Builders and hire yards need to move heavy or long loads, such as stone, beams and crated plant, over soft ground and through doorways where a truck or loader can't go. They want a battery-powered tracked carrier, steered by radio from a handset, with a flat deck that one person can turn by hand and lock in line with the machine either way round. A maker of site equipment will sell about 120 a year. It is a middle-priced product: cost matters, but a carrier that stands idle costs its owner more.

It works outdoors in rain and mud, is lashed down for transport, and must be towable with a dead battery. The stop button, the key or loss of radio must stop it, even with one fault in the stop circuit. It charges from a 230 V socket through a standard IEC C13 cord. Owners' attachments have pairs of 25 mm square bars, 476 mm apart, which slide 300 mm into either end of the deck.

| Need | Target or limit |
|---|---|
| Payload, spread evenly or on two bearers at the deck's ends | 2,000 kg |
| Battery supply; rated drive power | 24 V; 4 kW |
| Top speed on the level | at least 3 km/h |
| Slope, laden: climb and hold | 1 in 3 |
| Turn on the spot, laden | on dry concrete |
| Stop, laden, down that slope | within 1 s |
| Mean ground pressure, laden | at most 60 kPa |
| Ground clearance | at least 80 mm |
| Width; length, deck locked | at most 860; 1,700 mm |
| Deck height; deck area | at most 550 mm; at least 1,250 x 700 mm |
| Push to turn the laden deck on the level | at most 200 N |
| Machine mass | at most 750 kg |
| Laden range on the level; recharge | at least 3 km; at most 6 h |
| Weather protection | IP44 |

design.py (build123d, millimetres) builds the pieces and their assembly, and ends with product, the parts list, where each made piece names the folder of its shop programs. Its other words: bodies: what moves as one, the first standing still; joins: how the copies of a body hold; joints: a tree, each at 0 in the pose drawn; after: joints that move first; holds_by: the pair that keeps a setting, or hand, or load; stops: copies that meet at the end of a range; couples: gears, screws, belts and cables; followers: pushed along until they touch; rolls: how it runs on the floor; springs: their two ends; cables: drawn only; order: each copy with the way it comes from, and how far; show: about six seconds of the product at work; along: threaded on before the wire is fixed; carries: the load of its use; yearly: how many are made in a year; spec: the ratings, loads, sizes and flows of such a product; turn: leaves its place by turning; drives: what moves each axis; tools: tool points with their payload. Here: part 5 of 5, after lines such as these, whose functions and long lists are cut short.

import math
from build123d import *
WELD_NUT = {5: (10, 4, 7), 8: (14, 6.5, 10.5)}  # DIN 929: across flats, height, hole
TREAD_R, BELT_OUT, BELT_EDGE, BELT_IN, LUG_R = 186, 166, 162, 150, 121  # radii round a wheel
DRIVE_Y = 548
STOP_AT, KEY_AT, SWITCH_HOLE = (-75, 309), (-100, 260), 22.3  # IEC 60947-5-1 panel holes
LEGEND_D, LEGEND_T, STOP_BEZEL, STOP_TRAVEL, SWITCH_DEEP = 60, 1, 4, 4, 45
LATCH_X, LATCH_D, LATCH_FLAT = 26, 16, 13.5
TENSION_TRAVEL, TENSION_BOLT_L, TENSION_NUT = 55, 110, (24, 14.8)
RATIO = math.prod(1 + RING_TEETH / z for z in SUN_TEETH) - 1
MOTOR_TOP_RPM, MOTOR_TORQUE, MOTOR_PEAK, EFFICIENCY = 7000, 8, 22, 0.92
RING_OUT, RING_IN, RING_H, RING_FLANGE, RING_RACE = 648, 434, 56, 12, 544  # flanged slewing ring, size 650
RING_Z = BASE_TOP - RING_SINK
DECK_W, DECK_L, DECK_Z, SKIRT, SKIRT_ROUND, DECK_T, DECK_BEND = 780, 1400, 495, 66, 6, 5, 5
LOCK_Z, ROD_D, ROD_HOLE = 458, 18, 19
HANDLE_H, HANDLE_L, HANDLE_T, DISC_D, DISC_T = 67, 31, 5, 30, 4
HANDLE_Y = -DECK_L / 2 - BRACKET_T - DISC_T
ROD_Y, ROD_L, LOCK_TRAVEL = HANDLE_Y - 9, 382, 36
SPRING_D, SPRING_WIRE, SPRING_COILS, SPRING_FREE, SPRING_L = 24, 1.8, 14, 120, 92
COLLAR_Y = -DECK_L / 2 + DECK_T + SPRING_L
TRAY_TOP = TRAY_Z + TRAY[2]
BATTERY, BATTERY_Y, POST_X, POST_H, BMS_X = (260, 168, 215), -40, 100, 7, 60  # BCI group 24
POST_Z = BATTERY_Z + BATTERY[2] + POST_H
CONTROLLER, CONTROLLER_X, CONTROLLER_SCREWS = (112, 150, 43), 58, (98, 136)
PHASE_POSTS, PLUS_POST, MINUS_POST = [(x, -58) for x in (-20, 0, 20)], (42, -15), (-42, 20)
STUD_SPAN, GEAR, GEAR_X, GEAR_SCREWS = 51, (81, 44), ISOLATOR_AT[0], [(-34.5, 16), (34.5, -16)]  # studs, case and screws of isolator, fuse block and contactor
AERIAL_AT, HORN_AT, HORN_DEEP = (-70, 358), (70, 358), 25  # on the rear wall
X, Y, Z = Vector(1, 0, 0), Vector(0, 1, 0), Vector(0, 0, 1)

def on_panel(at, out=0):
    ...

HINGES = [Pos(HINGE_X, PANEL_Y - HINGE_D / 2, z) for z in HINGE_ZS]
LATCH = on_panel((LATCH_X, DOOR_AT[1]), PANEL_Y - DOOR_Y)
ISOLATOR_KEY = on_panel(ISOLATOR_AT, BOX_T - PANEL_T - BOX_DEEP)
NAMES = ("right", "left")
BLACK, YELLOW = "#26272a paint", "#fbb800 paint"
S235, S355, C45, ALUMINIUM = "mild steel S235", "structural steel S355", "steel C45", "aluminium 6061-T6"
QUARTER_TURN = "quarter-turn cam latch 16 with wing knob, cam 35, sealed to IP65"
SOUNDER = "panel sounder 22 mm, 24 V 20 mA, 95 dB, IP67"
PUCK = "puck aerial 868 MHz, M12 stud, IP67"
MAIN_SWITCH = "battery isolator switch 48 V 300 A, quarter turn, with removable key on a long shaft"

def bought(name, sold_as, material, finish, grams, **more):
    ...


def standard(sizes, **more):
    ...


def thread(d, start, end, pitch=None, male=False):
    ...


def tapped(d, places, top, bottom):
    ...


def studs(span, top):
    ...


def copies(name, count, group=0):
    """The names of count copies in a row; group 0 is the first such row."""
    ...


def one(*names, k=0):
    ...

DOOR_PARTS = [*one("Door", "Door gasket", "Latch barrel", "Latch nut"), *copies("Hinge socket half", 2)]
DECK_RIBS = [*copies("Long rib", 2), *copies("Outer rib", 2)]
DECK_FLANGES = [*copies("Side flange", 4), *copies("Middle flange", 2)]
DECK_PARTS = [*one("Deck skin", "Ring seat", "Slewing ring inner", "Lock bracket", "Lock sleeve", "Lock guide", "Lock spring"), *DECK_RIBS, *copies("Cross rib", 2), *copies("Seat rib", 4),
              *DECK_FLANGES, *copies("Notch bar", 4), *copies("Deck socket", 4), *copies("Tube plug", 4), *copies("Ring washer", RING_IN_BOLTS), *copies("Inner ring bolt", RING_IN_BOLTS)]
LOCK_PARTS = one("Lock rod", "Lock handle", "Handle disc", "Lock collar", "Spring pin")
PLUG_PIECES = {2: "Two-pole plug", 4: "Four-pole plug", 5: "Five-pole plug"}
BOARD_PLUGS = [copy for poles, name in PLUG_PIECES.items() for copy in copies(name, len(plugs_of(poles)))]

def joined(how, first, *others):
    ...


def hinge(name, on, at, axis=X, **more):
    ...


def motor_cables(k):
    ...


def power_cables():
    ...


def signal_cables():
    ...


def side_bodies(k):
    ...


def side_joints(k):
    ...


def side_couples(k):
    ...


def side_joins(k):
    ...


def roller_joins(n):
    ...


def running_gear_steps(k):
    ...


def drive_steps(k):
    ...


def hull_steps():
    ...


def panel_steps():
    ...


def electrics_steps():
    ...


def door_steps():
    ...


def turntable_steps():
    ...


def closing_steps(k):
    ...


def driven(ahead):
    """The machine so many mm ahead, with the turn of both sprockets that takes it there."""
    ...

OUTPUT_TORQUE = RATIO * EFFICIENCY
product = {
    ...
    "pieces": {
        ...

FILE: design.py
        **bought("Latch nut", QUARTER_TURN, "steel", "zinc steel", 2.5, threads=[thread(LATCH_D, (0, 0, 0), (0, 0, 3), 1)]), **bought("Latch cam", QUARTER_TURN, "steel", "zinc steel", 8),
        **bought("Mains inlet", "IEC appliance inlet C14, 10 A, snap-in, 2 mm panel, sealed to IP54 with its cord in", "PA6", "black plastic", 11),
        **bought("Aerial", PUCK, "ASA", "black plastic", 45, threads=[thread(12, (0, 0, 0), (0, 0, -14), 1, True)]), **bought("Aerial nut", PUCK, "brass", "nickel", 4, threads=[thread(12, (0, 0, 0), (0, 0, 4), 1)]),
        **bought("Battery", "LiFePO4 battery 12.8 V 150 Ah, group 24, 200 A, 400 A for 10 s, with BMS protection, thermistor and CAN", "ABS", "#2f5f9e plastic", 15000, threads=studs(2 * POST_X, BATTERY[2] + POST_H)),
        **bought("Charger", "on-board battery charger 230 V to 28.4 V 40 A, fused, CAN, with drive interlock contact, IP66", "aluminium", "aluminium", 3200),
        **bought("Controller", "motor controller 24 V, 120 A, peak 350 A, CAN, with torque-off input, brake and fan outputs, encoder and thermistor inputs", "aluminium", "black plastic", 1100,
                 threads=[t for d, places in ((6, PHASE_POSTS), (8, (PLUS_POST, MINUS_POST))) for t in tapped(d, places, CONTROLLER[2] + POST_H, CONTROLLER[2] + POST_H - 16)]),
        **bought("Fuse block", "fuse block with 250 A main fuse, 50 A and 15 A auxiliary fuses", "PBT-GF30", "black plastic", 180, threads=studs(STUD_SPAN, POST_Z - TRAY_TOP)),
        **bought("Isolator", MAIN_SWITCH, "PBT-GF30", "black plastic", 240, threads=studs(STUD_SPAN, POST_Z - TRAY_TOP)), **bought("Isolator key", MAIN_SWITCH, "PA6-GF30", "#d8281c plastic", 12),
        **bought("Isolator bush", "rubber grommet for a 16 mm hole, 16 x 12, 2 mm panel", "rubber", "black rubber", 1),
        **bought("Fan", "fan 120 x 120 x 25, 24 V 6 W, 180 m3/h, IP55", "PBT-GF30", "black plastic", 200),
        **bought("Fan louvre", "rain louvre with filter mat for a 120 mm fan, IP54", "ABS", "black plastic", 75), **bought("Vent louvre", "rain louvre with insect screen for a 72 x 144 opening, IP44", "ABS", "black plastic", 85),
        **bought("Cable clip", "cushioned steel cable clamp for a 13 mm bundle, one M5 screw", "steel", "zinc steel", 7),
        **bought("Contactor", "main contactor 250 A with mirror contact, coil 24 V 13 W", "bakelite", "black plastic", 700, threads=studs(STUD_SPAN, POST_Z - TRAY_TOP)),
        **bought("Receiver", "radio receiver 24 V, CAN, with two safety relays and horn output, sold with a handset whose levers spring back to stop", "PA6-GF30", "#e07818 plastic", 260),
        **bought("Safety relay", "two-channel safety relay 24 V 3 W, with feedback loop, one instant and one 1.5 s delayed output of 8 A, flanged case", "PA6-GF30", "#f2c500 plastic", 190),
        **{k: v for poles, name in PLUG_PIECES.items() for k, v in bought(name, f"keyed terminal plug and header 5.08 mm, {poles} poles, 12 A", "PA6", "green plastic", 2.2 * poles).items()},
        **bought("Toothed washer", "toothed lock washer DIN 6798 A 5.3", "spring steel", "zinc steel", 0.2), **bought("Skid sleeve", "steel distance tube 6.4 x 10 x 8", S235, "zinc steel", 2.9),
        **{k: v for name in ("Cover spacer", "Meter spacer") for k, v in bought(name, "steel distance ring 5.3 x 8 x 2", S235, "zinc steel", 0.44).items()},
        **bought("Belly spacer", "steel distance ring 8.4 x 12 x 4", S235, "zinc steel", 1.8),
        **bought("Roller shim", "steel shim ring 10.5 x 25 x 1, from a set of 0.5 to 1.5", "steel", "zinc steel", 3.2),
        **{k: v for name, size, grams in (("Idler", 8, 1.6), ("Drive", 10, 2.5), ("Sprocket", 10, 2.5), ("Base", 10, 2.5), ("Ring", 10, 2.5), ("Outer ring", 10, 2.5))
           for k, v in bought(f"{name} washer", f"wedge-lock washer pair M{size}", "hardened steel", "zinc steel", grams).items()},
        **{k: v for name, size, grams in (("Reader", 3, 0.13), ("Phase", 6, 0.6), ("Terminal", 8, 1.2), ("Roller spring", 10, 2.3))
           for k, v in bought(f"{name} washer", f"spring lock washer M{size}, DIN 7980, square section", "spring steel", "zinc steel", grams).items()},
        **{k: v for name, size, grams in (("Panel nut", 5, 2.2), ("Side nut", 8, 6), ("Belly nut", 8, 6))
           for k, v in bought(name, f"hexagon weld nut DIN 929 M{size}", S235, BLACK, grams, threads=tapped(size, [(0, 0)], WELD_NUT[size][1], -0.8)).items()},
        **bought("Wave washer", "wave spring washer for bearing 6204, 46.6 x 39.2 x 0.6, 90 N", "spring steel", "steel", 2.3, flexible=True),
        **{k: v for name in ("Front", "Rear") for k, v in bought(f"{name} cable plate", "snap-in slit cable entry plate with strain relief, for a 250 x 40 cut-out in 6 mm", "rubber", "black rubber", 130).items()},
        **bought("Inlet boot", "insulating boot for an IEC appliance inlet", "rubber", "black rubber", 5),
        **bought("Horn", SOUNDER, "PA6", "black plastic", 16, threads=[thread(22, (0, 0, 0), (0, 0, -HORN_DEEP), 1.5, True)]), **bought("Horn nut", SOUNDER, "PA6", "grey plastic", 2, threads=[thread(22, (0, 0, 0), (0, 0, 5), 1.5)]),
        **bought("Board spacer", "spacer sleeve 3.2 x 6 x 8, nylon", "PA6", "white plastic", 0.2),
        **bought("Battery lug", "tubular cable lug 50 mm2, M8", "copper", "tin", 24), **bought("Phase lug", "tubular cable lug 16 mm2, M6", "copper", "tin", 8),
        **bought("Ring terminal", "crimp ring terminal M8, 4-10 mm2", "copper", "tin", 4), **bought("Supply terminal", "crimp ring terminal M8, 1.5-2.5 mm2", "copper", "tin", 1.6),
        **bought("Earth lug", "tubular cable lug 2.5 mm2, M5", "copper", "tin", 1),
        # Hexagon bolts are class 8.8 and cap screws 12.9. The base bolts, and every screw without a lock washer or lock nut, go in with medium threadlocker, which also seals them; that is not drawn
        **standard({
            "Motor bearing inner": "BEARING 6204", "Motor bearing outer": "BEARING 6204", "Stator pin": "ISO2338 4x14",
            "Motor O-ring": "ORING 43x2", "Tray washer": "ISO7089 M5", "Charger washer": "ISO7089 M5", "Receiver washer": "ISO7089 M5", "Relay washer": "ISO7089 M5", "Switchgear washer": "ISO7089 M5", "Belly washer": "ISO7089 M8",
            "Cover washer": "ISO7089 M5", "Meter washer": "ISO7089 M5", "Side washer": "ISO7089 M8", "Skid washer": "ISO7089 M6", "Roller washer": "ISO7089 M10", "Tension nut": "ISO4032 M16",
            "Cover bolt": "ISO4017 M5x16", "Side bolt": "ISO4017 M8x20", "Roller bolt": "ISO4017 M10x140", "Tension bolt": f"ISO4017 M16x{TENSION_BOLT_L}", "Base bolt": "ISO4762 M10x40",
            "Outer ring bolt": "ISO4017 M10x30", "Short ring bolt": "ISO4017 M10x25", "Belly bolt": "ISO4017 M8x25", "Inner ring bolt": "ISO4017 M10x25", "Terminal bolt": "ISO4017 M8x20", "Phase bolt": "ISO4017 M6x12",
            "Skid screw": "ISO4762 M6x16", "Idler screw": "ISO4762 M8x35", "Yoke screw": "ISO4762 M8x30", "Drive screw": "ISO4762 M10x25", "Sprocket screw": "ISO4762 M10x35",
            "Motor screw": "ISO4762 M5x20", "Relay screw": "ISO4762 M5x10", "Brake screw": "ISO4762 M5x55", "Reader screw": "ISO4762 M3x10", "Board screw": "ISO4762 M3x16", "Clip screw": "ISO4762 M5x8",
            "Earth screw": "ISO4762 M5x10", "Earth nut": "ISO4032 M5", "Strap screw": "ISO4762 M5x8", "Charger screw": "ISO4762 M5x10", "Tray screw": "ISO4762 M5x12",
            "Controller screw": "ISO4762 M5x10", "Switchgear screw": "ISO4762 M5x10", "Receiver screw": "ISO4762 M5x10", "Shield screw": "ISO10642 M4x25", "Encoder set screw": "ISO4026 M4x6",
        }),
        **standard({"Meter screw": "ISO4762 M5x12", "Lamp screw": "ISO4762 M3x12", "Fan screw": "ISO4762 M4x35", "Vent screw": "ISO4762 M4x12"}, finish="stainless steel"),
    },
    "bodies": {
        "hull": ["Hull floor-1"],
        **side_bodies(0), **side_bodies(1),
        "deck": DECK_PARTS,
        "lock": LOCK_PARTS,
        "door": DOOR_PARTS,
        "latch": one("Latch knob", "Latch cam"),
        "stop button": ["Stop head-1"],
        "key": one("Key barrel", "Key"),
        "isolator": ["Isolator key-1"],
    },
    "joins": [
        *side_joins(0), *side_joins(1), *[j for n in range(10) for j in roller_joins(n)],
        *joined("weld", "Hull floor-1", "Front panel-1", "Hull top-1", "Air baffle-1", "Tow plate-1", "Access tube-1", *copies("Bulkhead", 2), *copies("Belly nut", 6)),
        *joined("weld", "Front panel-1", "Socket box-1", "Guard ledge-1", "Hull top-1", *copies("Hinge pin half", 2), *copies("Panel nut", 4), *copies("Box end", 2)),
        *joined("weld", "Socket box-1", *copies("Box end", 2)), *joined("weld", "Hull top-1", "Base packer-1", "Access tube-1", *copies("Base bar", 2), *copies("Ring bearer", 2), *copies("Bulkhead", 2)),
        ["Socket box-1", "Isolator bush-1", "snap"], *joined("weld", "Lock guide-1", "Cross rib-1", "Middle flange-1"),
        ["Bulkhead-1", "Front cable plate-1", "snap"], ["Bulkhead-2", "Rear cable plate-1", "snap"], ["Mains inlet-1", "Inlet boot-1", "press"],
        ["Meter plate-1", "Meter gasket-1", "glue"], ["Battery strap-1", "Battery pad-1", "glue"], ["Battery tray-1", "Belly gasket-1", "glue"],
        *joined("weld", "Battery tray-1", *copies("Battery bearer", 2)), ["Battery tray-1", "Drain plug-3", "snap"],
        *joined("weld", "Door-1", *copies("Hinge socket half", 2)), *joined("glue", "Door-1", "Door gasket-1"),
        *joined("weld", "Turntable base-1", *copies("Lock fork", 2)),
        *joined("weld", "Deck skin-1", "Lock bracket-1", "Lock sleeve-1", *DECK_RIBS, *copies("Cross rib", 2), *copies("Seat rib", 4), *copies("Notch bar", 4), *copies("Deck socket", 4)),
        *joined("weld", "Ring seat-1", *DECK_RIBS, *copies("Seat rib", 4), *DECK_FLANGES),
        *[j for n in range(4) for j in joined("weld", f"Side flange-{n + 1}", f"Cross rib-{n // 2 + 1}", *one("Long rib", "Outer rib", k=n % 2))],
        *[j for n in (1, 2) for j in joined("weld", f"Middle flange-{n}", f"Cross rib-{n}", *copies("Long rib", 2))],
        *[[long, cross, "weld"] for long in DECK_RIBS for cross in copies("Cross rib", 2)],
        *[[f"Cross rib-{n // 2 + 1}", f"Deck socket-{n + 1}", "weld"] for n in range(4)],
        *[[f"Deck socket-{n + 1}", f"Tube plug-{n + 1}", "press"] for n in range(4)],
        *joined("weld", "Lock handle-1", "Lock rod-1", "Handle disc-1"), *joined("press", "Spring pin-1", "Lock rod-1", "Lock collar-1"),
        *joined("snap", "Hull floor-1", *copies("Drain plug", 2), "Access plug-1"), ["Socket box-1", "Mains inlet-1", "snap"],
        *joined("solder", "Interface board-1", *BOARD_PLUGS),
    ],
    "joints": [
        *side_joints(0), *side_joints(1),
        hinge("deck", "hull", (0, 0, RING_Z + RING_H / 2), Z, after={"lock.slide": LOCK_TRAVEL}),
        {"name": "lock", "type": "turn-slide", "on": "deck", "moves": "lock", "at": [0, HANDLE_Y, LOCK_Z], "axis": list(-Y), "range": {"slide": [0, LOCK_TRAVEL], "turn": [0, 90]}, "after": {"lock.slide": LOCK_TRAVEL}},
        hinge("door", "hull", HINGES[0].position, Z, range=[0, 100], after={"latch": 90}, holds_by=["Latch cam-1", "Front panel-1"]),
        hinge("latch", "door", LATCH.position, -Y, range=[0, 90], holds_by=["Latch knob-1", "Latch barrel-1"]),
        hinge("key", "hull", on_panel(KEY_AT).position, -Y, range=[-90, 0], holds_by=["Key barrel-1", "Key switch-1"]),
        hinge("isolator", "hull", ISOLATOR_KEY.position, -Y, range=[0, 90], holds_by=["Isolator key-1", "Isolator-1"]),
        {"name": "stop button", "type": "slide", "on": "hull", "moves": "stop button", "at": list(on_panel(STOP_AT).position), "axis": list(Y), "range": [0, STOP_TRAVEL], "holds_by": ["Stop head-1", "Stop body-1"]},
    ],
    "couples": [*side_couples(0), *side_couples(1)],
    "followers": [{"joint": f"{side} yoke", "between": one("Push pad", "Tension bolt", k=k), "toward": 1} for k, side in enumerate(NAMES)],  # the track's pull holds the yoke on its bolt
    "stops": [
        *[{"joint": f"{side} yoke", "at": TENSION_TRAVEL, "between": one("Push pad", "Tension plate", k=k)} for k, side in enumerate(NAMES)],
        {"joint": "lock.slide", "at": 0, "between": ["Handle disc-1", "Lock bracket-1"]},
        {"joint": "lock.slide", "at": LOCK_TRAVEL, "between": ["Lock collar-1", "Lock sleeve-1"]},
        {"joint": "stop button", "at": STOP_TRAVEL, "between": ["Stop head-1", "Stop body-1"]},
    ],
    "springs": [{"copy": "Lock spring-1", "from": ["deck", [0, COLLAR_Y - SPRING_L, LOCK_Z]], "to": ["lock", [0, COLLAR_Y, LOCK_Z]]}],
    # Each sprocket gets 885 N m rated and 2,430 peak. Fully laden it needs 165 on the level, 860 on a 20 degree slope (97 A) and 1,975 to turn on the spot on dry concrete (223 A).
    # Its brake holds 1,440, twice what that slope asks. Rated torque lasts to 2,400 rpm (1.2 km/h); from there the field is weakened, at 2 kW, up to 7,000 rpm (3.5 km/h).
    # At worst a roller's bearing takes 11.1 kN of its static 33.5, rocking laden over a kerb, and an idler's 22.5 kN of 56, turning on the spot with half its side's weight on it.
    "drives": [
        {"joint": f"{side} sprocket", "by": one("Stator", "Rotor", k=k), "rated": round(MOTOR_TORQUE * OUTPUT_TORQUE), "peak": round(MOTOR_PEAK * OUTPUT_TORQUE), "speed": round(6 * MOTOR_TOP_RPM / RATIO), "brake": True}
        for k, side in enumerate(NAMES)
    ],
    "rolls": {"along": list(-Y), "wheels": []},  # it runs on its tracks: no wheel touches the floor
    "tools": [{"on": "Deck skin-1", "at": [0, 0, DECK_Z], "payload_kg": 2000}],
    # With the load on two bearers at its very ends the deck sags 1.5 mm. Waist and seat welds see 120 MPa, the ribs 155 at the cross ribs and the skirt 170 in its notches: 255 at most over a 1.5 g kerb.
    "carries": [{"on": ["Deck skin-1"], "newtons": 19620}],
    # Supply rails
    #   230 V 6 A: mains inlet -> charger; the earth wire goes to its own screw on the socket box.
    #   25.6 V 40 A: charger -> 50 A way of the fuse block, and battery minus (10 mm2).
    #   25.6 V, 190 A, peak 300 A: two batteries in series -> isolator -> 250 A fuse -> contactor -> bus bars -> both controllers (50 mm2).
    #     The isolator's key is behind the door; fuses and contactor lie under the front hatch, and are dead once it is turned off.
    #   25.6 V 6 A: 15 A way of the fuse block -> interface board (2.5 mm2, as is its return), 10 A fuse -> the key's first contact -> KEY rail: receiver, meter, lamps, horn, controllers' logic, precharge and fans.
    #   READY rail: KEY -> the charger's interlock contact, which is open while the mains is plugged in.
    #   Channels A and B: READY -> in B only, the key's second contact -> a contact of the stop button -> a relay of the receiver -> an input of the safety relay.
    #   RUN rail, 25.6 V 2.1 A: 10 A fuse -> the safety relay's instant output -> torque-off input and brake supply of both controllers.
    #   COIL rail, 25.6 V 0.6 A: 10 A fuse -> its delayed output -> contactor coil.
    #   HOLD rail, 25.6 V 0.2 A: KEY or COIL, each through a diode -> the safety relay's supply, and through the contactor's mirror contact to its feedback input.
    # Each output is two contacts in series, one of each channel. Either channel alone, the key or the charger takes the torque off and closes the brakes at once; they stop the laden machine
    # in 0.6 s on a 20 degree descent. The contactor opens 1.5 s later, so the battery holds the DC link down for as long as the motors turn. A stuck channel or a welded contactor bars the next start.
    # Each motor: three 16 mm2 phase cables (100 A, peak 275 A) and the thermistor's lead, through the shield to its controller.
    # Each brake (1 A), encoder (5 V) and fan (0.25 A): a cable of its own to that controller.
    # Receiver, meter, charger, controllers and both BMS share one CAN pair; the receiver also switches the horn. Charging ends at 90%, which leaves room for 80 m of laden descent,
    # and the controllers slow the machine to what the BMS will take back; a full or frozen pack is spared by braking into the windings at a creep.
    # At rated power motors, brakes and controllers lose 650 W; the fans' 110 m3/h (60 Pa through mats and louvres) carry it off with a rise of 18 K, and the controllers' base stays 40 K over the outside air.
    "cables": [*power_cables(), *signal_cables(), *motor_cables(0), *motor_cables(1)],
    "order": [
        *hull_steps(), *running_gear_steps(0), *running_gear_steps(1), *drive_steps(0), *drive_steps(1),
        *panel_steps(), *electrics_steps(), *door_steps(), *turntable_steps(), *closing_steps(0), *closing_steps(1),
    ],
    "show": [
        {"move": {"key": -90}, "seconds": 0.3},
        {"move": driven(1200), "seconds": 1.8},
        {"move": {"lock.slide": LOCK_TRAVEL}, "seconds": 0.3},
        {"move": {"lock.turn": 90}, "seconds": 0.3},
        {"move": {"deck": 180}, "seconds": 2},
        {"move": {"lock.turn": 0}, "seconds": 0.3},
        {"move": {"lock.slide": 0}, "seconds": 0.3},
        {"move": driven(0), "seconds": 1.8},
    ],
    "spec": {
        "size": [DRIVE_Y + TREAD_R + HANDLE_L - HANDLE_Y, DECK_W, DECK_Z],
        "grams": 600000,
        "volts": 24, "watts": 4000,
        "loads": [{"joint": f"{side} sprocket", "newton_metres": 1975} for side in NAMES],  # turning on the spot on dry concrete, fully laden
    },
}
